**Kick-off: indoor delivery robot**

Operators of office towers want parcels and meals taken from reception to each floor without tying up staff. We will sell them an indoor delivery robot: a self-driving locking cabinet with a touchscreen, ordered from our catalogue. Plan for 100 a year.

It carries 30 kg of goods, including a box 300 mm wide, 160 high and 400 deep. Empty, it weighs at most 110 kg. It measures at most 660 mm wide, 1,000 long and 1,250 high, and turns round in a 1.3 m corridor. It drives at 3.5 km/h or more, climbs 5% ramps and crosses 20 mm sills at lifts and doors, loaded or empty.

One charge lasts a ten-hour shift with 12 km of driving and the screen awake for half of the time. Supply is 24 V, to suit our chargers. The dock's two contacts meet the front on its centre line, 92 and 142 mm above the floor.

It works among people, in dry, clean buildings: IP20, and protective stops to PL d of ISO 13849. People will lean on an open door, so its edge must bear 150 N without damage and without tipping the robot.

Our other top units, no heavier than this one, must fit the same base. They bolt down with four M10 screws on a 620 x 410 mm rectangle. Customers have no hoist, so anything lifted for service must be within two people's reach, at 20 kg each.

Parts and assembly should stay under €14,000 a robot, and all body tooling together under €30,000. We are a small robot builder with a sheet-metal shop and two fitters. We can't pay for hardened moulds.

**Design reasoning**

I start with the floor, because the 20 mm sill and the ramp decide the base. I take 96 kg for the robot and 30 kg for goods. On a 5% ramp, while gaining 0.4 m/s² and with 2% rolling drag, 126 kg needs 62 + 50 + 25 = 137 N. On two 125 mm wheels that is 4.3 N m each.

**Keeping the drive wheels on the floor**

Two driven wheels near the middle let the robot turn on the spot; a steered axle would need room to swing. Castors at all four corners keep it upright when somebody leans on it. On a rigid frame this fails at the first sill. With the front castors on 20 mm, the drive wheels, about halfway along, hang 10 mm in the air. Sprung drive wheels would stay down, but their grip is set by the spring and doesn't grow with the load.

So each drive wheel shares a rocking arm, a bogie, with the castor behind it. The body stands on the front castors and the two bogie pivots. The pivot is 58 mm behind the drive axle and 248 ahead of the trailing rear castor's contact, so the drive wheel takes 248/306, or 81%, of the bogie's load. A bogie at the front, with the same share on its drive wheel, would put the pivot almost under the body's centre of mass, and 150 N on an open front door would tip the body about it.

On the way forward, a narrow 20 mm sill under the drive wheel asks for about 6.3° of rocking. The front rubber buffer meets the arm at 6° and squeezes by under 1 mm for the rest. The other way, 3.5° covers the 3.2° needed when the front castors climb.

The arms are 6 mm S355, laser-cut, with the castor's seat and the buffer pads bent from the same plate. Each rocks on a 16 mm steel pin in bronze bushes, held at both ends by the frame's keel and a welded hanger.

The gearmotor lies ahead of its wheel: 200 W, 18:1, with brake and encoder. It gives 0.63 x 18 x 0.8 = 9 N m against the 4.3 needed, and 168 rpm gives 1.1 m/s. The wheel has its own double-row bearing, so the gearbox gives torque and only steadies the axle's inner end. A laden wheel puts about 375 N some 34 mm outside that bearing's middle: 13 N m, or 16 MPa in the 20 mm axle.

The frame is 4 mm S235, cut, bent and welded in a jig. We have that trade in house, and the mass limit leaves room for steel low down. The 12.5 kg battery sits at the rear, against the cabinet's forward overhang. M10 blocks at the corners carry the 620 x 410 pattern.

**Seeing all round**

One scanner leaves a blind side. Two 270° safety scanners at opposite corners see all round the robot at their own height. They look out at 200 mm, so I part the body there: the skirts' shoulders end at 185 and the covers begin at 213. A PL d safety controller reads both scanners and both wheel encoders. Two contactors in series cut the motors' supply.

**A door that gets leaned on**

The front leans back 14°. A side-hung door on that slope would fall shut on the user's hands, and its leaf, about 465 mm wide, would reach far into the corridor. I hinge it at the bottom instead. Two torque inserts give 3.0 N m against a door of up to 3.1, so it stays where it is left until it is nearly down, and then rests on two slotted stainless stays. Weak or worn inserts let go sooner; if that drop proves hard in tests, they must be stronger. With 150 N at the edge, the stays share about 370 N. Even if one takes it all, its 32 mm² beside the slot sees 12 MPa. A web behind each hinge passes the thrust from the door frame to the front rib.

The goods space is a bent aluminium trough, 372 mm wide, 230 high and at least 459 deep. Its bottom corners are chamfered to follow the cabinet's belly, so the flat floor is 222 wide. A 300 mm box rests on the slopes, with about 190 mm of height left, and 170 under the latch bolt.

**Skins without hard moulds**

Large injection moulds would use up the tooling money on one or two covers. Hand-laid glass fibre needs cheap moulds but many hours from two fitters. I vacuum-form eleven different skins in 3 mm ABS and rout their openings; the front and rear skirts share a form. Small shapes with bosses and undercuts, such as cleats, corner covers and the screen's housing, are laser-sintered in nylon, which needs no tool at 100 to 400 a year.

Formed sheet varies, so it carries little. Two aluminium ribs, joined by square bars, carry the cabinet. Ledges and cleats are bonded to the skins in the trimming fixture, and 6 mm holes round M4 screws let the shells shift 1 mm each way to set the seams.

**One lift for service**

Cabinet, shroud and a 10 mm aluminium adapter plate form one module of about 28 kg, with a handle on each side. Four M10 screws under magnetic caps release it. Its harness lies in loops that let it rise 300 mm before it is unplugged. Fold-down legs must carry it there, so that nobody reaches under a hand-held load; their room under the shroud is still to be checked. The top cover then lifts off the breakers and battery, once its earth lead is undone. A tyre needs none of this: chock the other drive wheel, as the key frees both brakes, jack up the worn tyre's side, release the brake by key, and turn each of five screws below the skirt in turn.

Assembly follows the same split. The frame is welded and coated, then takes the bogies, battery, controls, corner brackets and skirts. The module is built beside it. Motor leads cross to the bogies in slack loops through the keel's middle window. The door light's lead enters along the hinge axis, where it only twists.

**Against the memo**

- Size: met, 594 x 904 x 1,110 mm with aerials, within 660 x 1,000 x 1,250. Turning: met, a 1.10 m circle about the drive axle, in 1.3 m.
- Mass: met at an estimated 96 kg of 110; to be weighed.
- Goods: the box fits, on the sloped corners, with 10 mm over it: met. The trough under 30 kg is to be load-tested.
- Speed: met, 1.1 m/s or 4 km/h against 3.5. Ramp: met, with twice the torque needed.
- Sills: the travel is there, but a standing start against a 20 mm sill is missed, loaded or empty. With the front castors against it, I estimate that the drive wheels need friction of just under 0.75 loaded and just under 0.5 empty; with the drive wheels themselves against it, about 1.1. At a roll it should cross; to be tested. After any stop against a sill the controller backs it off until the front castors are half a metre short of the sill, if the scanners find that free, and takes a run; otherwise it calls for help. From a stop at the drive wheels that is 0.8 m, and from one at the rear castors 1.1 m. Wheels already across must then cross back from a short roll, and if they stick, it calls for help too. At 0.4 m/s² the run gives 0.63 m/s, enough to raise the robot's whole weight by 20 mm. Whether operators accept such calls is still to be asked. If not, or if tests fail, it needs larger drive wheels and front castors, and a frame raised to clear them. The bogie arms clear the sill by only 2.5 mm on new tyres, which must be changed before they wear that far.
- Shift: to be tested. Base 610 with the light band in one colour, driving 116, cabinet 190 and sound 3 Wh make 919 Wh. Holding the brakes open takes some 36 more, and the two contactors' coils, bought at 8 W or less each, up to 160: 1,115 Wh in all. A 40 Ah pack holds only 960, so this one has 60 Ah. It has denser cells, as keel and tray leave no room for a case half as big again: 84 cells of 5 Ah, in the 21700 size, take 2.8 of the case's 6.7 litres. New, it holds 1,440 Wh, and at 80% health still 1,152. Driving without a stop gives under ten hours, and under eight with the aged pack.
- 24 V: met by the pack. Its seven cells in series charge to 29.4 V; whether our chargers give that plus the blocking diode's drop must be checked. Dock contacts: met, at 92 and 142 mm.
- IP20: missed as drawn. The keel's front windows, 100 x 52 mm, let in the 12.5 mm test ball; these and other such gaps need covers. PL d: to be calculated from the safety parts' failure data, then tested.
- Door: 150 N at the edge tips with about 69 N m, against some 215 N m from the body's weight: met. Strength is to be tested; I expect the hinge arms to see most, near 146 MPa with the load on one corner. 5052 aluminium can yield at 130, so they are S355, with over twice the strength needed. Steel can't be welded to the door's aluminium panel, so each arm has a welded foot, held on the panel by two M4 screws. The arm's thrust, up to about 700 N, goes straight into the end of the panel's slot, at 39 MPa.
- Top units: met, four M10 on 620 x 410. Service lift: the weight is met, at about 14 kg each, but a safe lift is missed: without legs, somebody must reach under the held module to unplug it. Where the legs fold away, how they lock and what they stand on have to be worked out.
- Cost: not costed; parts and assembly against €14,000, and body tooling with its ten forms against €30,000, need quotes before release. Formed skins, sintered small parts, sheet metal and bought drives serve it.

Two points stay open. A push of about 100 N backward at the roof leans the body onto its rear buffers, because moving the pivots back would cost traction. Whether a leaning person can topple it must be tested; if so, a skid under the keel's rear end, clear of the sills, must catch it, as the corner brackets leave the rear castors no room to move back. A tripped breaker means lifting the module, so the brake release has its own fuse and the robot can still be pushed away. Resetting it safely needs the legs too.

The model that follows has no legs or window covers yet, and neither the skid nor the larger wheels. Its release waits for the legs, the covers and every check and test named above.

design.py (build123d, millimetres) builds the pieces and their assembly, and ends with product, the parts list, where each made piece names the folder of its shop programs. Its other words: bodies: what moves as one, the first standing still; joins: how the copies of a body hold; joints: a tree, each at 0 in the pose drawn; after: joints that move first; holds_by: the pair that keeps a setting, or hand, or load; stops: copies that meet at the end of a range; loops: pins that close a linkage; couples: gears, screws, belts and cables; rolls: how it runs on the floor; cables: drawn only; order: each copy with the way it comes from, and how far; show: about six seconds of the product at work; along: threaded on before the wire is fixed; carries: the load of its use; yearly: how many are made in a year; spec: the ratings, loads, sizes and flows of such a product; drives: what moves each axis; tools: tool points with their payload; unit: two parts of one bought reducer or screw. Part 1 of 5:

FILE: design.py
"""Indoor delivery robot: a locking cabinet with a touchscreen on a six-wheeled differential-drive platform.

The front faces -y and the robot's left is +x. The origin lies on the floor under the middle of the platform.
"""
import math
from functools import cache

from build123d import *


WALL = 3  # all vacuum-formed ABS covers
GLUE = 0.1  # the film in a bonded seam
PILOT = 11  # depth of the holes for 2.9 x 13 screws in nylon

# Top cover of the platform
COVER_HALF_W, COVER_HALF_L, COVER_BULGE, COVER_CORNER = 271, 426, 19, 55
RIM_Z, SHOULDER_Z, DECK_Z, COVER_DRAFT = 213, 312, 352, 2.6
DECK_HALF_W, DECK_HALF_L, DECK_CORNER, COVE_R = 230, 385, 14, 27
MOUNT_X, MOUNT_Y, MOUNT_OPENING = 205, 310, 32
SOCKET_OPENINGS = [((147.5, -278.5), (70, 37)), ((172.25, -141), (36.5, 61))]
EYE_Z, EYE_X, EYE_L, EYE_H = 278, 25, 42, 18  # the two camera windows

# Shroud over the top cover
SHROUD_HALF_W, SHROUD_HALF_L, SHROUD_CORNER = 297, 452, 60
CREASE_Z, CREASE_R, SADDLE_TOP_Z = 327, 14, 470
SIDE_SLOPE, END_SLOPE = 44, 36
SADDLE = [(0, -398), (55, -396), (114, -383), (167, -352), (196, -286), (200, -200), (198, -100), (192, 0), (183, 100),
          (171, 200), (153, 276), (130, 314), (109, 337), (77, 355), (36, 358), (0, 358)]  # about 5 clear of the cabinet's paint
RECESS_MOUTH, RECESS_FLOOR, RECESS_BACK_Y = (176, 75), (134, 44), -431
RECESS_LAND = 1.5  # the funnel ends in a straight throat, so that its edge is thick enough to print
PORT_W, PORT_RUN, CAP_PLAY, CAP_STEM, CAP_MAGNET_D = 18, 14, 0.3, 15, 12  # a flush cap over each of the module's four bolts

# Cabinet skin: a U-shaped tub, cut by a band that runs up the front, over the top and down the back
TUB_HALF, TUB_WIDEST_Y, TUB_PLAN_R, TUB_WIDEST_Z, TUB_FULLNESS = 277, -330, 2450, 830, 2.85
KEEL_Z, KEEL_Y, KEEL_R, BELLY_CUT_Z = 340, -60, 2100, 366
PROFILE = [(-441, 300), (-413, 480), (-378, 620), (-340, 745), (-287, 860), (-222, 938), (-130, 985), (0, 1001),
           (130, 1002), (250, 993), (322, 963), (358, 890), (370, 760), (368, 560), (350, 300)]
CROWN_R = 3600
RIM_WIDTH, RIM_R, RIM_SUNK = 21, 10, 4  # white rim
BLACK_INSET, BLACK_R, BLACK_EDGE = 16.6, 18, 23  # black panels roll down towards the rim
CHIN = 2.5  # the fascia's lowest edge stops so much shorter, where the cutter would graze it
ROOF_FRONT_Y, ROOF_REAR_Y, SEAM_CORNER = -80, 330, 7  # seams
FASCIA_LEAN, REAR_LEAN = 25, 8  # the ways they leave their tools, above level
SHELL_GAP, TRIM_FROM = 0.5, {"front": 150, "rear": 260, "top": 920}  # how far out the shells' openings begin

# Door, in the leaning plane of the front: u across, v up, w outward
DOOR_LEAN, DOOR_FOOT = 14, (0, -425, 413)
DOOR_INSET, DOOR_GAP, DOOR_TOP = 42, 3.5, 297
GRIP_HALF, GRIP_DEPTH, GRIP_LEAD = 137, 38, (112, -6)
GRIP_LIP, POCKET_HALF, POCKET_DEPTH = 2, 95, 20  # the finger pocket behind the door's top edge
CAMERA_V, CAMERA_WINDOW = 328, (92, 28, 10)

# Screen pod
POD_LEAN, POD_CENTRE = 22, (0, -305, 930)
POD_W, POD_H, POD_DEPTH, POD_CORNER, POD_EDGE_R, POD_SIDE_R = 322, 200, 28, 50, 2400, 520
DISPLAY_W, DISPLAY_H = 218, 137
NECK_W, NECK_H, NECK_V = 124, 100, -22
ANTENNA_X, ANTENNA_Y = 12, 285
STOP_Z, RESET_Z = 820, 750  # on the rear panel
TAIL_X, TAIL_Z = 90, (500, 860)  # rails that carry the rear panel

# Skirts: a band all round, with a tongue between each pair of castors
SKIRT_X, SKIRT_Y, SKIRT_DEPTH, SKIRT_DRAFT, SKIRT_R = 265, 420, 39, 4, 11
SKIRT_LOW_Z, BAND_LOW_Z, BAND_TOP_Z, SKIRT_TOP_Z = 50, 140, 185, 236
SIDE_TONGUE, END_TONGUE, SIDE_ARCH, END_ARCH = 174, 100, 72, 58
SIDE_SKIRT_ENDS, END_SKIRT_ENDS = (-340, 370), (-222, 186)
SIDE_WALL_HALF, END_WALL_HALF, NOTCH_Z = 316, 148, 190  # the back wall stops short of scanners and buttons
SKIRT_SCREW_Z, SIDE_SKIRT_SCREWS, END_SKIRT_SCREWS = 226, (-270, 0, 270), (-120, 0, 120)
PAD_W, PAD_H, PAD_T, PAD_HOLE, PAD_Z, PAD_SCREW_X = 34, 27, 10, 7.5, (92, 142), 30
PAD_SCREWS = [(x, z) for z in PAD_Z for x in (PAD_SCREW_X, -PAD_SCREW_X)]
PAD_FIXINGS, LUG_PALM, LUG_OFFSET, LUG_H = (-11.5, 11.5), 1.6, 8.5, 12  # two screws hold a pad, and a third its lead
MITRE_FROM, MITRE_LOW, LIGHT_SHORT = 4, 170, 34  # at a corner cover the skirts' shoulders are mitred
RELEASE_Z = 110  # the brake release switch in the rear skirt
SONAR_X, SONAR_Z, SONAR_D = (-143, -120, 120, 143), 162, 16

DIFFUSER = [(0, 0), (27, 0), (27, 2.5), (21, 6), (0, 7)]  # its section, from the back wall outward
DIFFUSER_HOLLOW = [(1.2, 1.2), (25.8, 1.2), (25.8, 1.8), (20.6, 4.8), (1.2, 5.8)]
STRIP_LEG, STRIP_T, STRIP_HOLE_Y, SIDE_STRIP_HALF, END_STRIP_HALF = 20, 2, 12, 287, 140  # angles that clamp the skirts' top edges

# Frame of 4 mm steel
STEEL, FRAME_X, FRAME_Y, FRAME_TOP, FLOOR_Z, TOP_FLANGE = 4, 223, 328, 349, 157, 32
FLOOR_TOP, INNER_X, INNER_Y = FLOOR_Z + STEEL, FRAME_X - STEEL, FRAME_Y - STEEL
NOSE_Y, NOSE_HALF, KEEL_X, KEEL_LOW, KEEL_HALF = SKIRT_Y - SKIRT_DEPTH - WALL, 145, 95, 52, 385
EDGE_BREAK = 0.3  # on the cut edges that a hand meets under the skirts
MOUNT_BLOCK, MOUNT_TOP, MOUNT_H = 28, 353, 20
WINDOW_Z, SIDE_WINDOWS = (242, 322), [(-268, -110), (-80, 80), (110, 268)]
WING_SCREW_Y, WING_SCREW_Z = 305, (249, 301)
CORNER_OPENING, SILL_Z = (152, 222), 186  # in the frame's ends; at the front a sill under it stiffens the castor's seat
DIN_Z, DIN_Y, DIN_SCREW_Y, DIN_START = 275, (-292, 105), (-282, -97, 95), -283
CLIP_Z, CLIP_Y, CLIP_W, CLIP_GAP = 208, (-185, -75, 135, 235), 26, 5.2  # they hold the leads along the frame's sides
SOCKET_SCREWS = [(206, -275), (206, -200), (206, -115)]
DECK_SOCKETS, DECK_AERIAL = [(168, -279), (139, -279), (172, -156), (172, -126)], (119, -279)
D_HOLE, D_FLANGE, D_SCREWS, D_TURNS = 24, (26, 31, 2.5), [(-9.5, 12), (9.5, -12)], (0, 0, 90, 90)  # D-size panel sockets
SCANNER_AT, SCANNER_BACK, SCANNER_R, SCANNER_Z = (233, -388), 45, 45, (155, 307)
SCANNER_SCREWS = [(x, z) for x in (-22, 22) for z in (238, 290)]
GUARD_Z, SHELF_Z, BUTTON_Z, BUTTON_X, SWITCH_Z = 148, 160, 203, (-21, 5), 191
SWITCH_D, SWITCH_FLATS, SWITCH_NECK, SWITCH_TURN = 22, 20, 8, 90  # the flats of the disconnect's neck take its switching torque
SPINDLE_D, TANG_W, TANG_Z, KNOB_SEAT, KNOB_SCREWS = 16, 8, (9, 15), 18, [(0, -4.5), (0, 4.5)]
CHARGE_Y, CHARGE_SCREWS = (-5, 37), [(-12, 21), (12, 21)]
MAGNETS, MAGNET_D, MAGNET_T = [(-10, -7), (10, -7)], 8, 3  # under each corner cover
SIDE_SONAR_Y, SIDE_SONAR_Z, SIDE_SONAR_PITCH = -370, 86, 52
CAMERA_SCREW_X = 35

# Wheels, castors and bogies
WHEEL_D, WHEEL_W, TRACK, AXLE_Y = 125, 32, 445, 37
AXLE_Z = WHEEL_D / 2
CASTOR_X, CASTOR_Y, TRAIL = 203, 305, 38
CASTOR_TURNS = {"front left": 210, "front right": 150, "rear left": -37, "rear right": 37}  # the way each wheel trails
# The body stands on its front castors and on two bogies, each of which joins a drive wheel to a rear castor and gives the wheel four fifths of its load.
PIVOT_Y, PIVOT_Z, PIVOT_D, BOGIE_UP, BOGIE_DOWN = 95, 76, 16, 6, 3.5  # degrees that the drive wheel rises and drops, for a 20 mm sill
ARM_X, ARM_T, ARM_BEND_R, ARM_SEAT_Y, ARM_RISE_Y = 166, 6, 8, (212, 330), 202  # behind the last the arm climbs through the floor
BUFFER_D, BUFFER_H, BUFFER_STUD, BUFFER_X, BUFFER_PAD = 30, 20, 8, 197, 34
BUFFER_Y = PIVOT_Y - 147, PIVOT_Y + 70  # the front buffer stops the rising wheel; the rear one always touches the arm, and springs the body's backward pitch
ARM_NOSE_Y, ARM_NOSE_Z, ARM_NOSE_R = BUFFER_Y[0] - 28, 102, 4  # the arm's upper front corner
HANGER_X, HANGER_R, HANGER_TOP, HANGER_TAB = 190, 19, 46, 15  # the pivot's outer bearer, inboard of the wheel
PIN_FLANGE, PIN_SCREWS = 36, [(-13, 0), (13, 0)]
BOSS_D, BUSH_OD, BUSH_L, BUSH_FLANGE, BUSH_PLAY = 32, 22, 16, 3, 0.5
HOUSING_D, HOUSING_END, HOUSING_PCD, SPIGOT_D = 76, 203, 62, 44
BEARING_D, BEARING_BORE, BEARING_X = 47, 20, (178.4, 199)  # 3204 double-row bearing
WHEEL_SEAT, WHEEL_WEB, WHEEL_PCD, WHEEL_SCREWS, HUB_D = 212, 8, 36, 5, 50
SHAFT_D, SHAFT_END, KEY, KEY_L, KEY_X = 16, 112, 5, 25, 133  # DIN 6885 key
GEAR_RATIO, MOTOR_X, WORM_OFFSET, MOTOR_SIDE = 18, 133, 35, 64
MOTOR_Z, BRAKE_Z, ENCODER_Z, DRIVE_TOP = 48, 143, 172, 188  # along the motor, from the axle; it lies forward, where its weight presses the wheel down
KEEL_WINDOWS = [((-305, -205), (84, 136)), ((-168, -4), (72, 138)), ((140, 335), (84, 136))]  # the motor's leads swing in the middle one

# Battery and controls
BATTERY_W, BATTERY_Y, BATTERY_TOP, BATTERY_PAD = 168, (23, 293), 205, 10  # at the rear, against the cabinet's overhang
STRAP_Y, STRAP_T, STRAP_SCREW_X = (160, 260), 2, 108
STRAP_TOP = BATTERY_TOP + BATTERY_PAD * 0.75 + STRAP_T  # it squeezes the pads by a quarter
PLUG_Y, PLUG_SCREWS, GROMMETS = 52, [(0, -4), (0, 15)], [(-9, 118), (9, 118)]
CONTROLLER_Y, CONTROLLER_HOLES, SPEAKER_Y, SPEAKER_HOLES = -85, (60, 62), -240, 26.5
TRAY_Y, TRAY_HALF, TRAY_SCREWS = (125, 293), 150, [(x, y) for x in (-138, 138) for y in (140, 280)]
TRAY_POST, TRAY_T = 60, 2  # the tray stands over the battery
TRAY_Z = FLOOR_TOP + TRAY_POST
COMPUTER_AT, ROUTER_AT, BOX_HOLES = (-64, 215), (64, 215), 36
BOARD_AT, BOARD_SIZE, BOARD_T, STANDOFF = (157, -80), (70, 100), 1.6, 10
HEADERS = {"12 V in": (-29, -20), "power button": (-29, -32), **{f"sonar {k + 1}": (-29, 10 * k - 6) for k in range(5)}, "USB": (-8, 49),
           "battery CAN": (29, 30), "left lights": (29, -30), "right lights": (29, -12), "off relay": (29, 3)}
SHIELD_Y, SHIELD_HALF, SHIELD_W, SHIELD_H, SHIELD_T, SHIELD_SCREW = -72, 76, 90, 58, 1, 86
SHIELD_HOLE, SHIELD_PITCH = 5, 8

# Cabinet carcass of aluminium sheet
PLATE_T, PLATE_SIZE = 10, (450, 660)
PLATE_TOP = MOUNT_TOP + PLATE_T
MOUNT_HEAD_Z = PLATE_TOP + 10  # the top of an ISO 4762 M10 head
SHROUD_BLOCK_Y, SHROUD_SCREW_X = (-198, 165), 160
HANDLE_Y, HANDLE_W, HANDLE_T, HANDLE_X, HANDLE_LIP, HANDLE_SCREWS = -45, 100, 3, 289, 15, [(200, -35), (200, 35)]  # behind the shroud's rim, abreast of the module's weight
RIB_T, FRONT_RIB_Y, REAR_RIB_Y, RIB_INSET = 3, -190, 130, 7
POST_SIZE, FRONT_POST_X, REAR_POST_X, POST_SCREW_Z = (20, 40, 65), 108, 82, (33, 55)  # a post at each end of a rib's sole
POST_BOLT, POST_BOLT_Y, POST_BOLT_HOLE, DOWEL_Y, DOWEL_D, DOWEL_L, DOWEL_HOLE = 8, 10, 24, 29, 6, 20, (6.5, 13)
POST_BOLT_SEAT = 9, 18  # hole and countersink for an ISO 10642 M8
OPEN_Y = -55  # the foremost place that a driver reaches from above, past the fascia's edge
HARNESS_CLIP_Y, HARNESS_ARCH, COUPLING_Y, COUPLING_SIZE, COUPLING_SCREWS = (-165, 106), (22, 14), 220, (64, 30, 26), [(-38, 0), (38, 0)]
LINER_T, LINER_HALF, LINER_FLOOR, LINER_TOP, LINER_CHAMFER = 2, 186, 445, 675, 75
RAIL, RAIL_AT, LEDGE_T, LEDGE_SCREW_Y = 15, [(180, 697), (207, 882)], 8, (OPEN_Y, 95)  # the lower rails lie inboard of the upper ones, for the driver
SETTING_HOLE = 6  # for M4: shells, shroud and hinges shift 1 mm each way, to set their seams
ROOF_RAIL_AT, ROOF_RAIL_END, STRINGER_ENDS = (145, 910), 300, ((224, -68), (199, 112))
JOIST_Y, JOIST_HALF, JOIST_DEPTH, RUNNER_ENDS = (-58, 22, 102, 306), 155, 25, (-70, 318)
JOIST_PLAY = 0.6  # in a runner's notch: the plate varies by 0.35 and the cut by 0.1
TAIL_END_Y, RAIL_HOLE = 346, 14
FRAME_W, FRAME_T, FRAME_TOP_V, MOUTH_V = -26, 4, 350, (42, 274)
GROMMET_HOLE, LEADS = 12, {"camera": (60, CAMERA_V), "seam light": (205, 312)}
EAR_X, EAR_W, TAB_PLAY = 208, 16, 0.2  # tabs in slots locate what is welded
PANEL_T, PANEL_W, PANEL_INSET, GASKET_W, GASKET_T = 3, -22.6, 50, 6, 5
HINGE_V, HINGE_W, HINGE_X, HINGE_ARM_T, DOOR_SWING = -23, -17, 52, 6, 90
GOOSE_R, SPOKE, ARM_TAB = (31.5, 45), (-4, 9.5), (31.5, 41)
SPOKE_NECK, SPOKE_TAPER, KNEE_R, ARM_SLOT_R = 6, (10, 18), 5, 6  # the spoke narrows toward its eye, to clear the fascia
BRACE_T, BRACE_FOOT, BRACE_TAIL_Z, BRACE_TAB_Z, BRACE_SNIPE = 3, (15, 391), 419, (423, 433), 6  # a web behind each hinge takes the open door's thrust
BARREL_D, BARREL_L, BARREL_COLLAR, EYE_D = 10, 24, 2, 6  # two torque inserts of 1.5 N m hold the door, which weighs up to 3.1 N m, until it is nearly down on its stays
BLOCK_SIZE, BLOCK_V, BLOCK_SCREWS, BLOCK_HOLE = (36, 30, 16), HINGE_V + 7, [(-10, -8), (10, -8)], 11
BLOCK_X = HINGE_X - BARREL_COLLAR - BLOCK_SIZE[0] / 2
HINGE_SCREWS = [(s * BLOCK_X + u, v) for s in (1, -1) for u, v in BLOCK_SCREWS]
FOOT_W, FOOT_V, FOOT_SCREW_V = 24, (9, 33), (17, 28)  # a steel foot beside each hinge arm, on the front of the door's panel
FOOT_X = HINGE_X - FOOT_W / 2
FOOT_SCREWS = [(s * FOOT_X, v) for s in (1, -1) for v in FOOT_SCREW_V]
STAY_PIVOT, STAY_PIN, STAY_W, STAY_T, STAY_PLAY = (185, -40), (200, -110), 18, 2.5, 0.2  # v and w on the door and on the liner
STAY_SCREW_D, SPACER, LUG_X, LUG_T, LUG_HALF, LUG_TAB = 5, 3.2, 172, 6, 18, 7
STAY_X = LUG_X + SPACER + 0.15
LATCH_V, LATCH_W, LATCH_STROKE, LATCH_SCREWS, STRIKE_V, STRIKE_T = 288, -43, 10, [(-19, 306), (19, 306)], 266, 3
SCOOP_SCREWS, STRIKE_SCREWS, DOOR_CLEAT_SCREWS = [(-135, 254), (-45, 231), (45, 231), (135, 254)], [(-10, 249), (10, 249)], [(-95, 62), (95, 62)]
CLEAT_INSET, CLEAT_TURNS = 31, (31, 49, 68)
BROW_SCREWS, SPINE_SCREWS, AERIAL_SEAT = [(-110, 932), (110, 932)], [(-20, 925), (20, 925)], 974
VESA, NECK_Z, DISH_T = 75, 860, 4
POD_SCREWS = [(x, y) for x in (-136, 136) for y in (-50, 50)]
DISH_SCREWS = [(x, NECK_V + y) for x in (-56, 56) for y in (-26, 26)]
LOCK_BOARD_AT, LOCK_BOARD_SIZE = (90, 770), (70, 60)
LOCK_HEADERS = {"12 V in": (20, -23), "USB": (3, -26), "latch and sensor": (-28, -4), "seam light": (-28, 14), "grip light": (0, 24)}
BAY_UNITS = {"computer": ((0, 600), (150, 110, 36)), "converter": ((0, 455), (100, 56, 28)), "modem": ((-95, 770), (90, 64, 26))}


DOOR = Plane(DOOR_FOOT, x_dir=(1, 0, 0), z_dir=(0, -math.cos(math.radians(DOOR_LEAN)), math.sin(math.radians(DOOR_LEAN))))
DOOR_SIDE = Plane((0, 0, 0), x_dir=(0, 1, 0), z_dir=(1, 0, 0))  # in the door's coordinates: x along v, y along w
FASCIA = Plane((0, 0, 0), x_dir=(1, 0, 0), z_dir=(0, -math.cos(math.radians(FASCIA_LEAN)), math.sin(math.radians(FASCIA_LEAN))))
REAR = Plane((0, 0, 0), x_dir=(-1, 0, 0), z_dir=(0, math.cos(math.radians(REAR_LEAN)), math.sin(math.radians(REAR_LEAN))))
POD = Plane(POD_CENTRE, x_dir=(1, 0, 0), z_dir=(0, -math.cos(math.radians(POD_LEAN)), math.sin(math.radians(POD_LEAN))))
UP, DOWN = (Align.CENTER, Align.CENTER, Align.MIN), (Align.CENTER, Align.CENTER, Align.MAX)
CUT = Mode.SUBTRACT


def tan(degrees):
    return math.tan(math.radians(degrees))


def polar(radius, degrees):
    return radius * math.cos(math.radians(degrees)), radius * math.sin(math.radians(degrees))


def four(x, y):
    return [(x, y), (-x, y), (-x, -y), (x, -y)]


def solve(error, low, high):
    """Where a rising function passes zero."""
    for _ in range(30):
        middle = (low + high) / 2
        low, high = (middle, high) if error(middle) < 0 else (low, middle)
    return low


def block(x, y, z, mode=Mode.ADD):
    """Feature: a box over three ranges."""
    with Locations((sum(x) / 2, sum(y) / 2, sum(z) / 2)):
        Box(abs(x[1] - x[0]), abs(y[1] - y[0]), abs(z[1] - z[0]), mode=mode)


def rods(d, z, points=((0, 0),), plane=Plane.XY, mode=Mode.ADD):
    """Feature: round bars over a range of a plane's normal."""
    with Locations(*[plane.location * Pos(x, y, sum(z) / 2) for x, y in points]):
        Cylinder(d / 2, abs(z[1] - z[0]), mode=mode)


def holes(d, z, points=((0, 0),), plane=Plane.XY):
    """Feature: holes over a range of a plane's normal. A tapped hole has its thread's size."""
    rods(d, z, points, plane, CUT)


def pad(sketch, z, plane=Plane.XY, mode=Mode.ADD):
    """Feature: a sketch extruded over a range of a plane's normal."""
    extrude(plane.offset(min(z)) * sketch, abs(z[1] - z[0]), dir=plane.z_dir, mode=mode)


def turned(points, mode=Mode.ADD):
    """Feature: an outline of (radius, z) revolved about z."""
    revolve(Plane.XZ * outline(points), Axis.Z, mode=mode)


def fold(edge, thickness, radius, angle, span):
    """Feature: a bend. The sheet lies on the plane edge and ends at its x axis; gives the plane on which the next leg lies."""
    centre = thickness + radius if angle > 0 else -radius
    section = Face(Wire.make_polygon([edge.from_local_coords((x, 0, z)) for x, z in ((span[0], 0), (span[1], 0), (span[1], thickness), (span[0], thickness))]))
    revolve(section, Axis(edge.from_local_coords((0, 0, centre)), edge.x_dir * math.copysign(1, angle)), abs(angle))
    return Plane(edge.location * Pos(0, 0, centre) * Rot(angle, 0, 0) * Pos(0, 0, -centre))


def outline(points):
    """A polygon; a third number rounds that corner."""
    with BuildSketch() as sketch:
        Polygon(*[p[:2] for p in points], align=None)
        for x, y, radius in (p for p in points if len(p) > 2):
            fillet(sketch.vertices().sort_by_distance((x, y, 0))[0], radius)
    return sketch.sketch


def rectangle(x, y, radius=0):
    return outline([(*p, radius) if radius else p for p in ((x[0], y[0]), (x[1], y[0]), (x[1], y[1]), (x[0], y[1]))])


def leg(x, length, radius=4):
    """A flange's flat leg, with its free corners rounded."""
    return outline([(x[0], 0), (x[1], 0), (x[1], length, radius), (x[0], length, radius)])


def symmetric(half):
    return outline([*half, *[(-p[0], *p[1:]) for p in half[::-1] if p[0]]])


def about(centre, half):
    return centre - half, centre + half


def mirrored(piece):
    with BuildPart() as other:
        add(piece.mirror(Plane.YZ))
    return other.part


# ---------------------------------------------------------------- cabinet skin

def tub_point(y, turn, inset=0):
    """On the tub, inset under its skin. turn runs from 0 at the keel to 90 at the widest line, then on up the side."""
    def plain(y, turn):
        half, keel = TUB_HALF - (y - TUB_WIDEST_Y) ** 2 / (2 * TUB_PLAN_R), KEEL_Z + (y - KEEL_Y) ** 2 / (2 * KEEL_R)
        if turn >= 90:
            return Vector(half, y, TUB_WIDEST_Z + (turn - 90) * 8)
        down, out = polar(1, turn)
        reach = (abs(out) ** TUB_FULLNESS + down ** TUB_FULLNESS) ** (-1 / TUB_FULLNESS)
        return Vector(half * reach * out, y, TUB_WIDEST_Z - (TUB_WIDEST_Z - keel) * reach * down)
    normal = (plain(y, turn + 0.1) - plain(y, turn - 0.1)).cross(plain(y + 1, turn) - plain(y - 1, turn)).normalized()
    return plain(y, turn) + Vector(normal.X, 0, normal.Z) * (inset / (1 - normal.Y ** 2))


@cache
def profile():
    return Edge.make_spline([(0, y, z) for y, z in PROFILE])


def band_point(x, along, proud=0):
    """On the band, which is crowned across. along runs from 0 under the chin to 1 under the tail."""
    way = profile().tangent_at(along)
    return profile().position_at(along) + Vector(x, 0, 0) + Vector(0, -way.Z, way.Y) * (proud - x * x / (2 * CROWN_R))


def face_point(x, z, proud=0, rear=False):
    """On the front or the back of the band."""
    if rear:
        return band_point(x, solve(lambda s: z - band_point(x, s, proud).Z, 0.56, 1), proud)
    return band_point(x, solve(lambda s: band_point(x, s, proud).Z - z, 0, 0.5), proud)


def roof_point(x, y, proud=0):
    return band_point(x, solve(lambda s: band_point(x, s, proud).Y - y, 0.1, 0.75), proud)


@cache
def rim_point(turn, inset, proud, rear=False):
    """Where the inset tub meets the front or the back."""
    y = 350 if rear else -350
    for _ in range(4):
        point = tub_point(y, turn, inset)
        y = face_point(point.X, point.Z, proud, rear).Y
    return tub_point(y, turn, inset)


def eave_point(y, inset, proud):
    """Where the inset tub meets the top."""
    return roof_point(tub_point(y, 100, inset).X, y, proud)


def closed_spline(points):
    return Wire([Edge.make_spline(points, parameters=list(range(len(points)))), Edge.make_line(points[-1], points[0])])


def both_sides(half):
    """The points of a curve that begins on the middle plane, with their mirror images ahead of them."""
    return [Vector(-p.X, p.Y, p.Z) for p in half[:0:-1]] + half


def flat(plane, points):
    return [Vector(*tuple(plane.to_local_coords(p))[:2]) for p in points]


def tub(inset):
    return Solid.make_loft([closed_spline(both_sides([tub_point(y, turn, inset) for turn in range(0, 121, 8)])) for y in range(-480, 421, 150)])


def band_section(x, proud):
    return closed_spline([band_point(x, k / 48, proud) for k in range(49)])


@cache
def pebble(inset, proud, radius):
    """The cabinet as one solid, with its edge rounded."""
    body = (tub(inset) & Solid.make_loft([band_section(x, proud) for x in range(-300, 301, 150)])).solid()
    return body.fillet(radius, body.edges())


def white_body(depth=0):
    return pebble(depth, -RIM_SUNK - depth, RIM_R - depth)


def black_body(depth=0):
    return pebble(BLACK_INSET + depth, -depth, BLACK_R - depth)


@cache
def black_skin():
    return black_body() - black_body(WALL)


def shell_trim(where):
    """Outline of the opening inside the white rim, as seen from the "front", the "rear" or the "top"."""
    ends = [rim_point(turn, RIM_WIDTH, -RIM_SUNK, rear).Y for turn, rear in ((104, False), (105, True))]
    if where == "top":
        edge = flat(Plane.XY, [eave_point(ends[0] + (ends[1] - ends[0]) * k / 8, RIM_WIDTH, -RIM_SUNK) for k in range(9)])
    else:
        edge = flat(Plane.XZ, [rim_point((104 + (where == "rear")) * k / 16, RIM_WIDTH, -RIM_SUNK, where == "rear") for k in range(17)])
    with BuildSketch() as sketch:
        with BuildLine():
            rim = Spline(edge)
            last = JernArc(rim @ 1, rim % 1, 20, 50) @ 1
            first = JernArc(rim @ 0, -(rim % 0), 20, -50) @ 1 if where == "top" else rim @ 0
            Polyline(last, last + Vector(-40, 45), (-20, last.Y + 45), (-20, first.Y), first)
        make_face()
    return sketch.sketch


@cache
def make_left_shell():
    with BuildPart() as shell:
        add(white_body() - white_body(WALL))
        with Locations((SHELL_GAP / 2, 0, BELLY_CUT_Z)):
            Box(400, 1000, 800, align=(Align.MIN, Align.CENTER, Align.MIN), mode=Mode.INTERSECT)
        extrude(Plane.XZ.offset(TRIM_FROM["front"]) * shell_trim("front"), 350, dir=(0, -1, 0), mode=CUT)
        extrude(Plane.XZ.offset(-TRIM_FROM["rear"]) * shell_trim("rear"), 200, dir=(0, 1, 0), mode=CUT)
        extrude(Plane.XY.offset(TRIM_FROM["top"]) * shell_trim("top"), 200, dir=(0, 0, 1), mode=CUT)
    return shell.part


def make_right_shell():
    return mirrored(make_left_shell())


def u_shape(points, top, corner):
    """A U through the points of its right half, closed by a straight edge at the height top."""
    with BuildSketch() as sketch:
        with BuildLine():
            curve = Spline(both_sides(points))
            Line(curve @ 0, curve @ 1)
        make_face()
        split(bisect_by=Plane((0, top, 0), z_dir=(0, -1, 0)))
        if corner:
            fillet(sketch.vertices().group_by(Axis.Y)[-1], corner)
    return sketch.sketch


def door_u(inset, plane=DOOR):
    return flat(plane, [rim_point(turn, inset, 0) for turn in range(0, 91, 6)])


def seen(plane, u, v, w=0):
    """Where a point of the door's plane lies in another plane."""
    return flat(plane, [DOOR.from_local_coords((u, v, w))])[0]


def up_to_roof(plane, edge, seam_y):
    """A U through the points of its right half, closed along a seam with the roof."""
    seam = flat(plane, [roof_point(x, seam_y) for x in (-270, 0, 270)])
    with BuildSketch() as sketch:
        with BuildLine():
            ThreePointArc(*seam)
            Polyline(seam[2], (seam[2].X, 0), (seam[0].X, 0), seam[0])
        make_face()
        add(u_shape([Vector(abs(p.X), p.Y) for p in flat(plane, edge)], seam[1].Y + 2, 0), mode=Mode.INTERSECT)
        fillet(sketch.vertices().group_by(Axis.Y)[-1], SEAM_CORNER)
    return sketch.sketch


def fascia_outline():
    edge = [rim_point(turn, BLACK_EDGE + polar(CHIN, min(turn, 90))[0], -RIM_SUNK) for turn in range(0, 103, 6)] + [eave_point(y, BLACK_EDGE, -RIM_SUNK) for y in (-180, -130, -80, 0)]
    return up_to_roof(FASCIA, edge, ROOF_FRONT_Y)


def fascia_windows():
    with BuildSketch() as windows:
        add(u_shape(door_u(DOOR_INSET - DOOR_GAP, FASCIA), seen(FASCIA, 0, DOOR_TOP + DOOR_GAP, -6).Y, 8))
        with Locations(seen(FASCIA, 0, CAMERA_V)):
            RectangleRounded(*CAMERA_WINDOW)
        with Locations(flat(FASCIA, [POD.from_local_coords((0, NECK_V, -45))])[0]):
            RectangleRounded(NECK_W + 3, NECK_H + 6, 21)
    return windows.sketch


def panel(plane, edge, start, reach):
    """What the edge, pushed along its plane's normal, cuts from the black skin; in that plane's coordinates."""
    with BuildPart() as piece:
        add(black_skin().moved(plane.location.inverse()))
        extrude(Plane.XY.offset(start) * edge, reach, dir=(0, 0, 1), mode=Mode.INTERSECT)
    return max(piece.solids(), key=lambda solid: solid.volume)


def make_fascia():
    return panel(FASCIA, fascia_outline() - fascia_windows(), 450, 200)


def grip_curve(inset=0):
    """The smile that is cut from the door's top edge."""
    half = [Vector(0, DOOR_TOP - GRIP_DEPTH + inset), Vector(50, DOOR_TOP - GRIP_DEPTH + 1 + inset), Vector(95, DOOR_TOP - GRIP_DEPTH + 9 + inset),
            Vector(GRIP_HALF - 16 - inset, DOOR_TOP - 16 + inset / 2), Vector(GRIP_HALF - inset * 1.3, DOOR_TOP), Vector(GRIP_HALF + 5 - inset * 1.3, DOOR_TOP + 8)]
    return u_shape(half, DOOR_TOP + 4, 0)


def door_outline():
    return u_shape(door_u(DOOR_INSET), DOOR_TOP, 5) - grip_curve()


def make_door():
    return panel(DOOR, door_outline(), -40, 80)


def roof_outline():
    front, rear = ROOF_FRONT_Y + 7, ROOF_REAR_Y
    edge = flat(Plane.XY, [eave_point(front + (rear - front) * k / 6, BLACK_EDGE, -RIM_SUNK) for k in range(7)])
    with BuildSketch() as sketch:
        with BuildLine():
            Spline(edge)
            Polyline(edge[-1], (0, rear), (0, front), edge[0])
        make_face()
        mirror(about=Plane.YZ)
        fillet([v for v in sketch.vertices() if abs(v.X) > 100], SEAM_CORNER)
    return sketch.sketch


def roof_windows():
    with BuildSketch() as windows:
        with Locations((ANTENNA_X, ANTENNA_Y), (-ANTENNA_X, ANTENNA_Y)):
            Circle(7)
    return windows.sketch


def make_roof():
    return panel(Plane.XY, roof_outline() - roof_windows(), 900, 200)


def rear_outline():
    edge = [rim_point(turn, BLACK_EDGE, -RIM_SUNK, True) for turn in range(0, 103, 6)] + [eave_point(y, BLACK_EDGE, -RIM_SUNK) for y in (322, 270)]
    return up_to_roof(REAR, edge, ROOF_REAR_Y + 5)


def rear_windows():
    with BuildSketch() as windows:
        with Locations(*flat(REAR, [face_point(0, z, 0, True) for z in (STOP_Z, RESET_Z)])):
            Circle(11.5)  # 22 mm buttons
        with Locations(*flat(REAR, [face_point(x, z, 0, True) for x in (TAIL_X, -TAIL_X) for z in TAIL_Z])):
            Circle(6)
        with Locations(*flat(REAR, [face_point(0, z, 0, True) for z in range(560, 661, 20)])):
            SlotOverall(140, 7)  # vents
    return windows.sketch


def make_rear_panel():
    return panel(REAR, rear_outline() - rear_windows(), 380, 200)


# ---------------------------------------------------------------- top cover, shroud and skirts

# A corner's y axis points into the frame, and its origin is where a scanner's axis is or would be.
CORNERS = {"front scanner": Pos(*SCANNER_AT) * Rot(0, 0, 45), "switch": Pos(SCANNER_AT[0], -SCANNER_AT[1]) * Rot(0, 0, 135),
           "rear scanner": Pos(-SCANNER_AT[0], -SCANNER_AT[1]) * Rot(0, 0, 225), "buttons": Pos(-SCANNER_AT[0], SCANNER_AT[1]) * Rot(0, 0, 315)}


def cover_plan(inset):
    """The cover's outline. It swells out over the two scanners."""
    w, l, r = COVER_HALF_W - inset, COVER_HALF_L - inset, COVER_CORNER - inset
    cx, cy = COVER_HALF_W + COVER_BULGE - COVER_CORNER, COVER_HALF_L + COVER_BULGE - COVER_CORNER
    swell = 7  # degrees at which the swelling meets its corner
    lip, drop = polar(r, swell)
    run = drop + (cx + lip - w) / tan(swell / 2)
    with BuildSketch() as plan:
        with BuildLine():
            for s in (1, -1):
                side, front = Vector(cx + lip, -cy + drop) * s, Vector(cx - drop, -cy - lip) * s
                side_start, front_end = Vector(w, -cy + run) * s, Vector(cx - run, -l) * s
                plain = 48 - inset
                Line(Vector(w, l - plain) * s, side_start)
                TangentArc(side_start, side, tangent=(0, -s))
                RadiusArc(side, front, r)
                TangentArc(front_end, front, tangent=(s, 0))
                Line(front_end, Vector(-w + plain, -l) * s)
                RadiusArc(Vector(-w + plain, -l) * s, Vector(-w, -l + plain) * s, plain)
        make_face()
    return plan.sketch


def cover_body(depth, below=0):
    """The top cover as a solid, depth under its skin, drawn out below its rim."""
    slope = tan(COVER_DRAFT)
    with BuildPart() as body:
        loft([Plane.XY.offset(z) * cover_plan(depth + (z - RIM_Z) * slope) for z in (RIM_Z - below, SHOULDER_Z - depth)], ruled=True)
        fillet(body.faces().sort_by(Axis.Z)[-1].edges(), 8 - depth)
        with BuildSketch(Plane.XY.offset(SHOULDER_Z - depth)):
            RectangleRounded(2 * (DECK_HALF_W + 2 - depth), 2 * (DECK_HALF_L + 2 - depth), DECK_CORNER + 2 - depth)
        extrude(amount=DECK_Z - SHOULDER_Z, taper=3)
        fillet(body.faces().filter_by(Plane.XY).sort_by(Axis.Z)[-2].inner_wires()[0].edges(), COVE_R + depth)
        fillet(body.faces().sort_by(Axis.Z)[-1].edges(), 8 - depth)
    return body.part


def cover_openings():
    with BuildSketch() as openings:
        with Locations(*four(MOUNT_X, MOUNT_Y)):
            RectangleRounded(MOUNT_OPENING, MOUNT_OPENING, 3)
        for centre, size in SOCKET_OPENINGS:
            with Locations(centre):
                RectangleRounded(*size, 3)
    return openings.sketch


def eyes():
    with BuildSketch() as windows:
        with Locations((EYE_X, EYE_Z), (-EYE_X, EYE_Z)):
            SlotOverall(EYE_L, EYE_H)
    return windows.sketch


def make_top_cover():
    with BuildPart() as cover:
        add(cover_body(0))
        add(cover_body(WALL, 2), mode=CUT)
        extrude(Plane.XY.offset(DECK_Z - 10) * cover_openings(), 20, dir=(0, 0, 1), mode=CUT)
        extrude(Plane.XZ.offset(COVER_HALF_L - 15) * eyes(), 30, dir=(0, -1, 0), mode=CUT)
    return cover.part


@cache
def shroud_body(depth, below=0):
    """Upright walls to a crease, then a hipped roof in which the cabinet sits."""
    def section(z, dx, dy, radius):
        with BuildSketch() as plan:
            RectangleRounded(2 * (SHROUD_HALF_W - dx), 2 * (SHROUD_HALF_L - dy), radius)
        return Plane.XY.offset(z) * plan.sketch
    crease, top = CREASE_Z - depth * 0.47, SADDLE_TOP_Z - depth
    low, high = (depth + (z - RIM_Z) * tan(COVER_DRAFT) for z in (RIM_Z - below, crease))
    edge = (CREASE_Z - RIM_Z) * tan(COVER_DRAFT)
    dx, dy = (edge + (top - CREASE_Z + depth / math.cos(math.radians(a))) / tan(a) for a in (SIDE_SLOPE, END_SLOPE))
    with BuildPart() as body:
        loft([section(RIM_Z - below, low, low, SHROUD_CORNER - low), section(crease, high, high, SHROUD_CORNER - high), section(top, dx, dy, 45 - depth * 0.6)], ruled=True)
        fillet([e for e in body.edges() if abs(e.center().Z - crease) < 0.01], CREASE_R - depth)
    return body.part


def saddle():
    with BuildSketch() as opening:
        with BuildLine():
            Spline(*SADDLE, *[(-x, y) for x, y in SADDLE[-2:0:-1]], periodic=True)
        make_face()
    return opening.sketch


def recess_mouth():
    with BuildSketch() as mouth:
        with Locations((0, EYE_Z)):
            SlotOverall(*RECESS_MOUTH)
    return mouth.sketch


def bolt_ports(mounts, play=0):
    """They run outward, so that a ball-end driver clears the cabinet at 20 degrees."""
    with BuildSketch() as ports:
        with Locations(*[(x + math.copysign(PORT_RUN / 2, x), y) for x, y in mounts]):
            SlotCenterToCenter(PORT_RUN, PORT_W - 2 * play)
    return ports.sketch


def make_shroud():
    with BuildPart() as shroud:
        add(shroud_body(0))
        add(shroud_body(WALL, 2), mode=CUT)
        extrude(Plane.XY.offset(CREASE_Z) * saddle(), 200, dir=(0, 0, 1), mode=CUT)
        pad(bolt_ports(four(MOUNT_X, MOUNT_Y)), (CREASE_Z, SADDLE_TOP_Z), mode=CUT)
        extrude(Plane.XZ.offset(SHROUD_HALF_L - 20) * recess_mouth(), 30, dir=(0, -1, 0), mode=CUT)
    return shroud.part


@cache
def make_left_bolt_cap():
    """Drawn at the front. A magnet in its stem holds it on the bolt's head; pressed at its lower end, it tips out."""
    with BuildPart() as cap:
        pad(bolt_ports([(MOUNT_X, -MOUNT_Y)], CAP_PLAY), (MOUNT_HEAD_Z, SADDLE_TOP_Z))
        add(shroud_body(WALL, 2), mode=CUT)
        rods(CAP_STEM, (MOUNT_HEAD_Z, SADDLE_TOP_Z), [(MOUNT_X, -MOUNT_Y)])
        add(shroud_body(0), mode=Mode.INTERSECT)
        holes(CAP_MAGNET_D + 0.3, (MOUNT_HEAD_Z, MOUNT_HEAD_Z + MAGNET_T), [(MOUNT_X, -MOUNT_Y)])
    return cap.part


def make_right_bolt_cap():
    return mirrored(make_left_bolt_cap())


def skirt_outline(tongue, arch, inset, top, ends, wall_half=None):
    """A skirt seen from outside: x along it, y up."""
    low, high, half = SKIRT_LOW_Z + inset, BAND_LOW_Z + inset, tongue - inset
    lower = [(ends[0], high), (-half, high, arch + inset), (-half, low, 14 - inset), (half, low, 14 - inset), (half, high, arch + inset), (ends[1], high)]
    if not wall_half:
        return outline([*lower, (ends[1], top), (ends[0], top)])
    return outline([*lower, (ends[1], NOTCH_Z), (wall_half, NOTCH_Z, 5), (wall_half, top, 4), (-wall_half, top, 4), (-wall_half, NOTCH_Z, 5), (ends[0], NOTCH_Z)])


def skirt_body(tongue, arch, ends, depth):
    """The raised form of a skirt on its back wall, depth under its skin; its face lies at z = 0."""
    grow, half, inset = SKIRT_DEPTH * tan(SKIRT_DRAFT), max(map(abs, ends)) + 25 - depth, depth * (1 - tan(SKIRT_DRAFT))
    with BuildPart() as body:
        loft([Plane.XY.offset(-SKIRT_DEPTH - depth) * skirt_outline(tongue, arch, inset - grow, BAND_TOP_Z - inset, about(0, half + grow)),
              Plane.XY.offset(-depth) * skirt_outline(tongue, arch, inset, BAND_TOP_Z - inset - grow, about(0, half))], ruled=True)
        fillet([e for e in body.faces().sort_by(Axis.Z)[-1].edges() if abs(e.center().X) < half - 10], SKIRT_R - depth)
        block(about(0, half + 8), (SKIRT_LOW_Z - 8, SKIRT_TOP_Z + 8), (-SKIRT_DEPTH - 12 + depth, -SKIRT_DEPTH - depth))
    return body.part


def skirt_trim(tongue, arch, ends, wall_half, windows):
    return skirt_outline(tongue, arch, WALL + 1, SKIRT_TOP_Z, ends, wall_half) - windows


def service_end(ends):
    """The end of a skirt that meets a corner cover."""
    return max(ends, key=abs)


def skirt(tongue, arch, ends, wall_half, windows):
    end, deep = service_end(ends), SKIRT_DEPTH + WALL + 1
    out = math.copysign(1, end)
    with BuildPart() as piece:
        add(skirt_body(tongue, arch, ends, 0))
        add(skirt_body(tongue, arch, ends, WALL), mode=CUT)
        pad(skirt_trim(tongue, arch, ends, wall_half, windows), (-deep, 1), mode=Mode.INTERSECT)
        pad(outline([(end + out * 0.5, 0.5 - MITRE_FROM), (end + out * 0.5, -deep), (end - out * (deep - MITRE_FROM), -deep)]), (-MITRE_LOW, -SKIRT_TOP_Z), Plane.XZ, CUT)
    return piece.part


def skirt_windows(screws, where="side"):
    with BuildSketch() as windows:
        with Locations(*[(x, SKIRT_SCREW_Z) for x in screws if x]):
            SlotOverall(9, 4.3)  # the skirt grows with heat
        with Locations((0, SKIRT_SCREW_Z)):
            Circle(4.3 / 2)
        if where == "rear":
            with Locations((0, RELEASE_Z)):
                Circle(19.2 / 2)
        if where == "front":
            with Locations(*[(x, SONAR_Z) for x in SONAR_X]):
                Circle(SONAR_D / 2 + 0.1)
            with Locations(*[(0, z) for z in PAD_Z]):
                RectangleRounded(PAD_W + 0.6, PAD_H + 0.6, 3)
            with Locations(*PAD_SCREWS):
                Circle(1.7)
    return windows.sketch


SIDE_SKIRT = SIDE_TONGUE, SIDE_ARCH, SIDE_SKIRT_ENDS, SIDE_WALL_HALF
END_SKIRT = END_TONGUE, END_ARCH, END_SKIRT_ENDS, END_WALL_HALF


def make_side_skirt():
    return skirt(*SIDE_SKIRT, skirt_windows(SIDE_SKIRT_SCREWS))


def make_front_skirt():
    return skirt(*END_SKIRT, skirt_windows(END_SKIRT_SCREWS, "front"))


def make_rear_skirt():
    return skirt(*END_SKIRT, skirt_windows(END_SKIRT_SCREWS, "rear"))


def light_span(ends):
    """The middle and half the length of the lit part of a skirt's shoulder."""
    return (sum(ends) - math.copysign(LIGHT_SHORT, service_end(ends))) / 2, (ends[1] - ends[0] - LIGHT_SHORT) / 2


def diffuser_half(ends):
    """Half the length of its back."""
    return light_span(ends)[1] - 2


def diffuser(ends):
    """It is mitred with its skirt."""
    half, out, (wide, high) = diffuser_half(ends), -math.copysign(1, service_end(ends)), map(max, zip(*DIFFUSER))
    with BuildPart() as piece:
        pad(outline(DIFFUSER) - outline(DIFFUSER_HOLLOW), about(0, half + wide), Plane.YZ)
        pad(outline([(-out * half, 0), (out * half, 0), (out * (half + wide), wide), (-out * half, wide)]), (0, high), mode=Mode.INTERSECT)
    return piece.part


def make_side_diffuser():
    return diffuser(SIDE_SKIRT_ENDS)


def make_end_diffuser():
    return diffuser(END_SKIRT_ENDS)


def clamp_strip(half, screws):
    with BuildPart() as piece:
        pad(outline([(0, 0), (STRIP_LEG, 0), (STRIP_LEG, STRIP_T), (STRIP_T, STRIP_T), (STRIP_T, STRIP_LEG), (0, STRIP_LEG)]), about(0, half), Plane.YZ)
        holes(4.5, (0, STRIP_T), [(x, STRIP_HOLE_Y) for x in screws])
    return piece.part


def make_side_strip():
    return clamp_strip(SIDE_STRIP_HALF, SIDE_SKIRT_SCREWS)


def make_end_strip():
    return clamp_strip(END_STRIP_HALF, END_SKIRT_SCREWS)


def make_corner_cover():
    """Drawn at the front right corner. It pulls off by hand and leaves a way 60 wide to the disconnect switch and the charge socket."""
    x, y, top = END_SKIRT_ENDS[0] - 1, -SIDE_SKIRT_ENDS[1] - 1, BAND_TOP_Z - 1
    front, side, reach = MITRE_FROM + 0.4 - SKIRT_Y, MITRE_FROM + 0.4 - SKIRT_X, 25
    with BuildPart() as cover:
        for depth, mode in ((0, Mode.ADD), (WALL, CUT)):
            with BuildPart(mode=mode) as body:
                pad(outline([(x + reach, y + reach), (-SKIRT_X + depth, y + reach), (-SKIRT_X + depth, -SKIRT_Y + depth, 40 - depth), (x + reach, -SKIRT_Y + depth)]), (BAND_LOW_Z + 4 - depth, top - depth))
                fillet([e for e in body.faces().sort_by(Axis.Z)[-1].edges() if e.center().X < x + reach - 1 and e.center().Y < y + reach - 1], SKIRT_R - depth)
        pad(outline([(-SKIRT_X - 1, -SKIRT_Y - 1), (x, -SKIRT_Y - 1), (x, front), (x + 20, front + 20), (side + 17, y + 17), (side, y), (-SKIRT_X - 1, y)]), (0, top + 1), mode=Mode.INTERSECT)
        corner = Plane(CORNERS["buttons"])
        rods(MAGNET_D + 4, (SHELF_Z + STEEL, top - 2), MAGNETS, corner)
        holes(MAGNET_D + 0.3, (SHELF_Z, SHELF_Z + STEEL + MAGNET_T), MAGNETS, corner)
    return cover.part


def make_charging_pad():
    with BuildPart() as piece:
        pad(rectangle(about(0, PAD_W / 2), about(0, PAD_H / 2), 3), (0, PAD_T))
        holes(4, (PAD_T - PAD_HOLE, PAD_T), [(x, 0) for x in (0, *PAD_FIXINGS)])
    return piece.part


def make_pad_holder():
    """In the front skirt's coordinates. It insulates the pads, and its foot leads the dock's push into the keel."""
    with BuildPart() as holder:
        pad(rectangle(about(0, PAD_SCREW_X + 8), (PAD_Z[0] - 19, PAD_Z[1] + 19), 5), (-13, -WALL))
        for z in PAD_Z:
            pad(rectangle(about(0, PAD_W / 2 + 0.3), about(z, PAD_H / 2 + 0.3), 3), (-8, 0), mode=CUT)
            pad(rectangle((-5.5, 5.5), (z - 5.5, z + LUG_OFFSET + 4), 4), (-13, 0), mode=CUT)  # the lead's lug lies on the copper itself
        holes(4.5, (-13, 0), [(x, z) for x in PAD_FIXINGS for z in PAD_Z])
        rods(9, (-15.5, -13), PAD_SCREWS)
        holes(2.3, (-WALL - PILOT, 0), PAD_SCREWS)
        block(about(0, 15), (KEEL_LOW + 1, PAD_Z[0] - 10), (KEEL_HALF + 0.5 - SKIRT_Y, -13))
    return holder.part

def make_camera_recess():
    """A funnel, glued behind the shroud's front wall."""
    def slot(y, size, grow):
        with BuildSketch() as sketch:
            with Locations((0, EYE_Z)):
                SlotOverall(size[0] + 2 * grow, size[1] + 2 * grow)
        return Plane.XZ.offset(-y) * sketch.sketch
    face_y = -SHROUD_HALF_L + WALL + (EYE_Z - RIM_Z) * tan(COVER_DRAFT)
    with BuildPart() as recess:
        loft([slot(face_y - 2, RECESS_MOUTH, 6), slot(face_y + 4, RECESS_MOUTH, 6), slot(RECESS_BACK_Y, RECESS_FLOOR, 4)], ruled=True)
        loft([slot(face_y - 3, RECESS_MOUTH, 0), slot(face_y + 2, RECESS_MOUTH, 0),
              slot(RECESS_BACK_Y - RECESS_LAND, RECESS_FLOOR, 0), slot(RECESS_BACK_Y, RECESS_FLOOR, 0)], ruled=True, mode=CUT)
        add(shroud_body(WALL + 0.05), mode=Mode.INTERSECT)
    return recess.part


def make_shroud_block():
    """Like the cleats, ledges and spine, it is bonded while its cover still lies in the trimming fixture, which holds it by its screw holes."""
    with BuildPart() as piece:
        pad(outline([(SHROUD_SCREW_X - 9, PLATE_TOP), (224, PLATE_TOP), (224, 420), (206, 420), (206, PLATE_TOP + 14), (190, PLATE_TOP + 5), (SHROUD_SCREW_X - 9, PLATE_TOP + 5)]), (-14, 14), Plane.XZ)
        holes(SETTING_HOLE, (PLATE_TOP, PLATE_TOP + 5), [(SHROUD_SCREW_X, 0)])
        add(shroud_body(WALL + 0.05), mode=Mode.INTERSECT)
    return piece.part


# ---------------------------------------------------------------- frame

BUFFERS = [(s * BUFFER_X, y) for s in (1, -1) for y in BUFFER_Y]
STRAP_SCREWS = [(s * STRAP_SCREW_X, y) for s in (1, -1) for y in (STRAP_Y[0] + 15, STRAP_Y[1] - 15)]
SHIELD_SCREWS = [(BOARD_AT[0] - 25, SHIELD_Y + s * SHIELD_SCREW) for s in (1, -1)]
FLOOR_SCREWS = {BUFFER_STUD: BUFFERS, 4: TRAY_SCREWS + STRAP_SCREWS + SHIELD_SCREWS,
                3: [(BOARD_AT[0] + x, BOARD_AT[1] + y) for x, y in four(BOARD_SIZE[0] / 2 - 5, BOARD_SIZE[1] / 2 - 5)]}


@cache
def make_left_frame_side():
    wall, top, flange = Plane.YZ.offset(INNER_X), FRAME_TOP - 2 * STEEL, MOUNT_Y - MOUNT_BLOCK / 2 - 1
    with BuildPart() as side:
        pad(outline([(FRAME_Y, 181), (FRAME_Y, FRAME_TOP), (flange + 4, FRAME_TOP), (flange + 4, top - 2, 1.5), (flange, top - 2, 1.5), (flange, top), (-flange, top), (-flange, top - 2, 1.5),
                     (-flange - 4, top - 2, 1.5), (-flange - 4, FRAME_TOP), (-FRAME_Y, FRAME_TOP), (-FRAME_Y, FLOOR_Z), (ARM_RISE_Y, FLOOR_Z), (ARM_RISE_Y, 181, 8)]), (0, STEEL), wall)
        rim = fold(Plane((INNER_X, 0, top), x_dir=(0, 1, 0), z_dir=(1, 0, 0)), STEEL, STEEL, -90, about(0, flange))
        pad(leg(about(0, flange), TOP_FLANGE - 2 * STEEL), (0, STEEL), rim)
        for window in SIDE_WINDOWS:
            pad(rectangle(window, WINDOW_Z, 12), (0, STEEL), wall, CUT)
        holes(4, (0, STEEL), [*[(y, SKIRT_SCREW_Z) for y in SIDE_SKIRT_SCREWS], *[(y, DIN_Z) for y in DIN_SCREW_Y]], wall)
        holes(4, (0, STEEL), [(s * WING_SCREW_Y, z) for s in (1, -1) for z in WING_SCREW_Z], wall)
        with Locations(*[(x, y, FRAME_TOP) for x, y in SOCKET_SCREWS]):
            CounterSinkHole(1.7, 3.36, STEEL, counter_sink_angle=90)
    return side.part


def make_right_frame_side():
    return mirrored(make_left_frame_side())


def frame_wall(foot):
    """An end of the frame, drawn at the front. foot: its outline up to the opening in each corner."""
    wall, top, flange = Plane.XZ.offset(INNER_Y), FRAME_TOP - 2 * STEEL, MOUNT_X - MOUNT_BLOCK / 2 - 1
    with BuildPart() as end:
        pad(symmetric([*foot, (*CORNER_OPENING, 10), (INNER_X, CORNER_OPENING[1]), (INNER_X, FRAME_TOP), (flange + 4, FRAME_TOP), (flange + 4, top - 2, 1.5), (flange, top - 2, 1.5), (flange, top)]), (0, STEEL), wall)
        rim = fold(Plane((0, -INNER_Y, top), x_dir=(1, 0, 0), z_dir=(0, -1, 0)), STEEL, STEEL, -90, about(0, flange))
        pad(leg(about(0, flange), TOP_FLANGE - 2 * STEEL), (0, STEEL), rim)
        for window in ((-180, -15), (15, 180)):
            pad(rectangle(window, WINDOW_Z, 12), (0, STEEL), wall, CUT)
        pad(rectangle((-130, 130), (176, 222), 12), (0, STEEL), wall, CUT)
    return end.part


def make_frame_front():
    return frame_wall([(INNER_X, FLOOR_TOP), (INNER_X, SILL_Z), (CORNER_OPENING[0], SILL_Z, 10)])


def make_frame_end():
    """Its lower corners are open for the bogies' tips."""
    return frame_wall([(CORNER_OPENING[0], FLOOR_TOP)])


def make_floor():
    bend_y, z = NOSE_Y - 2 * STEEL, (FLOOR_Z, FLOOR_TOP)
    with BuildPart() as floor:
        pad(symmetric([(NOSE_HALF, -bend_y), (NOSE_HALF, -FRAME_Y, 8), (INNER_X, -FRAME_Y), (INNER_X, ARM_RISE_Y), (ARM_X - 9, ARM_RISE_Y, 8), (ARM_X - 9, FRAME_Y),
                       (NOSE_HALF, FRAME_Y + 8), (NOSE_HALF, bend_y)]), z)
        for s in (1, -1):
            upright = fold(Plane((0, s * bend_y, FLOOR_Z), x_dir=(s, 0, 0), z_dir=(0, 0, 1)), STEEL, STEEL, 90, about(0, NOSE_HALF))
            rise = lambda height: height - FLOOR_Z - 2 * STEEL
            tongue = [(70, rise(SKIRT_TOP_Z), 8), (55, rise(EYE_Z + 16), 8)] if s < 0 else []
            pad(symmetric([(NOSE_HALF, 0), (NOSE_HALF, rise(SKIRT_TOP_Z), 5), *tongue]), (0, STEEL), upright)
            holes(4, (0, STEEL), [(x, rise(SKIRT_SCREW_Z)) for x in END_SKIRT_SCREWS], upright)
        holes(3.4, (0, STEEL), [(x, rise(EYE_Z)) for x in (CAMERA_SCREW_X, -CAMERA_SCREW_X)], upright)
        holes(16, (0, STEEL), [(0, rise(EYE_Z))], upright)
        pad(rectangle(about(0, BATTERY_W / 2 + 1), (BATTERY_Y[0] - 1, BATTERY_Y[1] + 1), 4), z, mode=CUT)
        pad(rectangle((-80, 80), (-305, -6), 8), z, mode=CUT)
        for s in (1, -1):
            pad(rectangle((-70, 70), about(s * 348, 11), 8), z, mode=CUT)  # cable ways
            pad(rectangle(about(s * (HANGER_X + ARM_T / 2), (ARM_T + TAB_PLAY) / 2), about(PIVOT_Y, HANGER_TAB + TAB_PLAY / 2)), z, mode=CUT)
        holes(12.5, z, [(s * CASTOR_X, -CASTOR_Y) for s in (1, -1)])
        for size, points in FLOOR_SCREWS.items():
            holes(size, z, points)
    return floor.part


def make_keel():
    flat_half, z, rise = KEEL_X - 2 * STEEL, (KEEL_LOW, KEEL_LOW + STEEL), KEEL_LOW + 2 * STEEL
    with BuildPart() as keel:
        pad(rectangle(about(0, flat_half), about(0, KEEL_HALF)), z)
        for s in (1, -1):
            wall = fold(Plane((s * flat_half, 0, KEEL_LOW), x_dir=(0, -s, 0), z_dir=(0, 0, 1)), STEEL, STEEL, 90, about(0, KEEL_HALF))
            pad(leg(about(0, KEEL_HALF), FLOOR_Z - rise), (0, STEEL), wall)
        for window in KEEL_WINDOWS:
            pad(rectangle(*window, 20), about(0, KEEL_X), Plane.YZ, CUT)
        holes(PIVOT_D, about(0, KEEL_X), [(PIVOT_Y, PIVOT_Z)], Plane.YZ)
        holes(3, (0, KEEL_X), [(SIDE_SONAR_Y, SIDE_SONAR_Z + 8 + s * SIDE_SONAR_PITCH / 2) for s in (1, -1)], Plane.YZ)
        holes(10, (0, KEEL_X), [(SIDE_SONAR_Y, SIDE_SONAR_Z + 8)], Plane.YZ)
        pad(rectangle(about(SIDE_SONAR_Y + 36, 12), about(SIDE_SONAR_Z + 8, 11), 2), (0, KEEL_X), Plane.YZ, CUT)
        holes(4, z, [(x, CONTROLLER_Y + y) for x, y in four(*CONTROLLER_HOLES)])
        holes(3, z, [(x, SPEAKER_Y + y) for x, y in four(SPEAKER_HOLES, SPEAKER_HOLES)])
        for k in range(-2, 3):  # the loudspeaker sounds downward
            pad(rectangle(about(k * 10, 3), about(SPEAKER_Y, 27 - 2.5 * k * k), 2.5), z, mode=CUT)
    return keel.part


def make_pivot_hanger():
    """About the pivot's axis. Its tab is welded into the floor, and it is then reamed in line with the keel."""
    top = FLOOR_Z - PIVOT_Z
    with BuildPart() as hanger:
        pad(symmetric([(HANGER_R, -HANGER_R, 16), (HANGER_R, 24, 30), (HANGER_TOP, top - 8), (HANGER_TOP, top), (HANGER_TAB, top), (HANGER_TAB, top + STEEL)]), (0, ARM_T))
        holes(PIVOT_D, (0, ARM_T))
        holes(4, (0, ARM_T), PIN_SCREWS)
    return hanger.part


def make_mount_block():
    with BuildPart() as piece:
        Box(MOUNT_BLOCK, MOUNT_BLOCK, MOUNT_H, align=DOWN)
        holes(10, (-MOUNT_H, 0))  # M10 x 1.5, the platform's module mount
    return piece.part
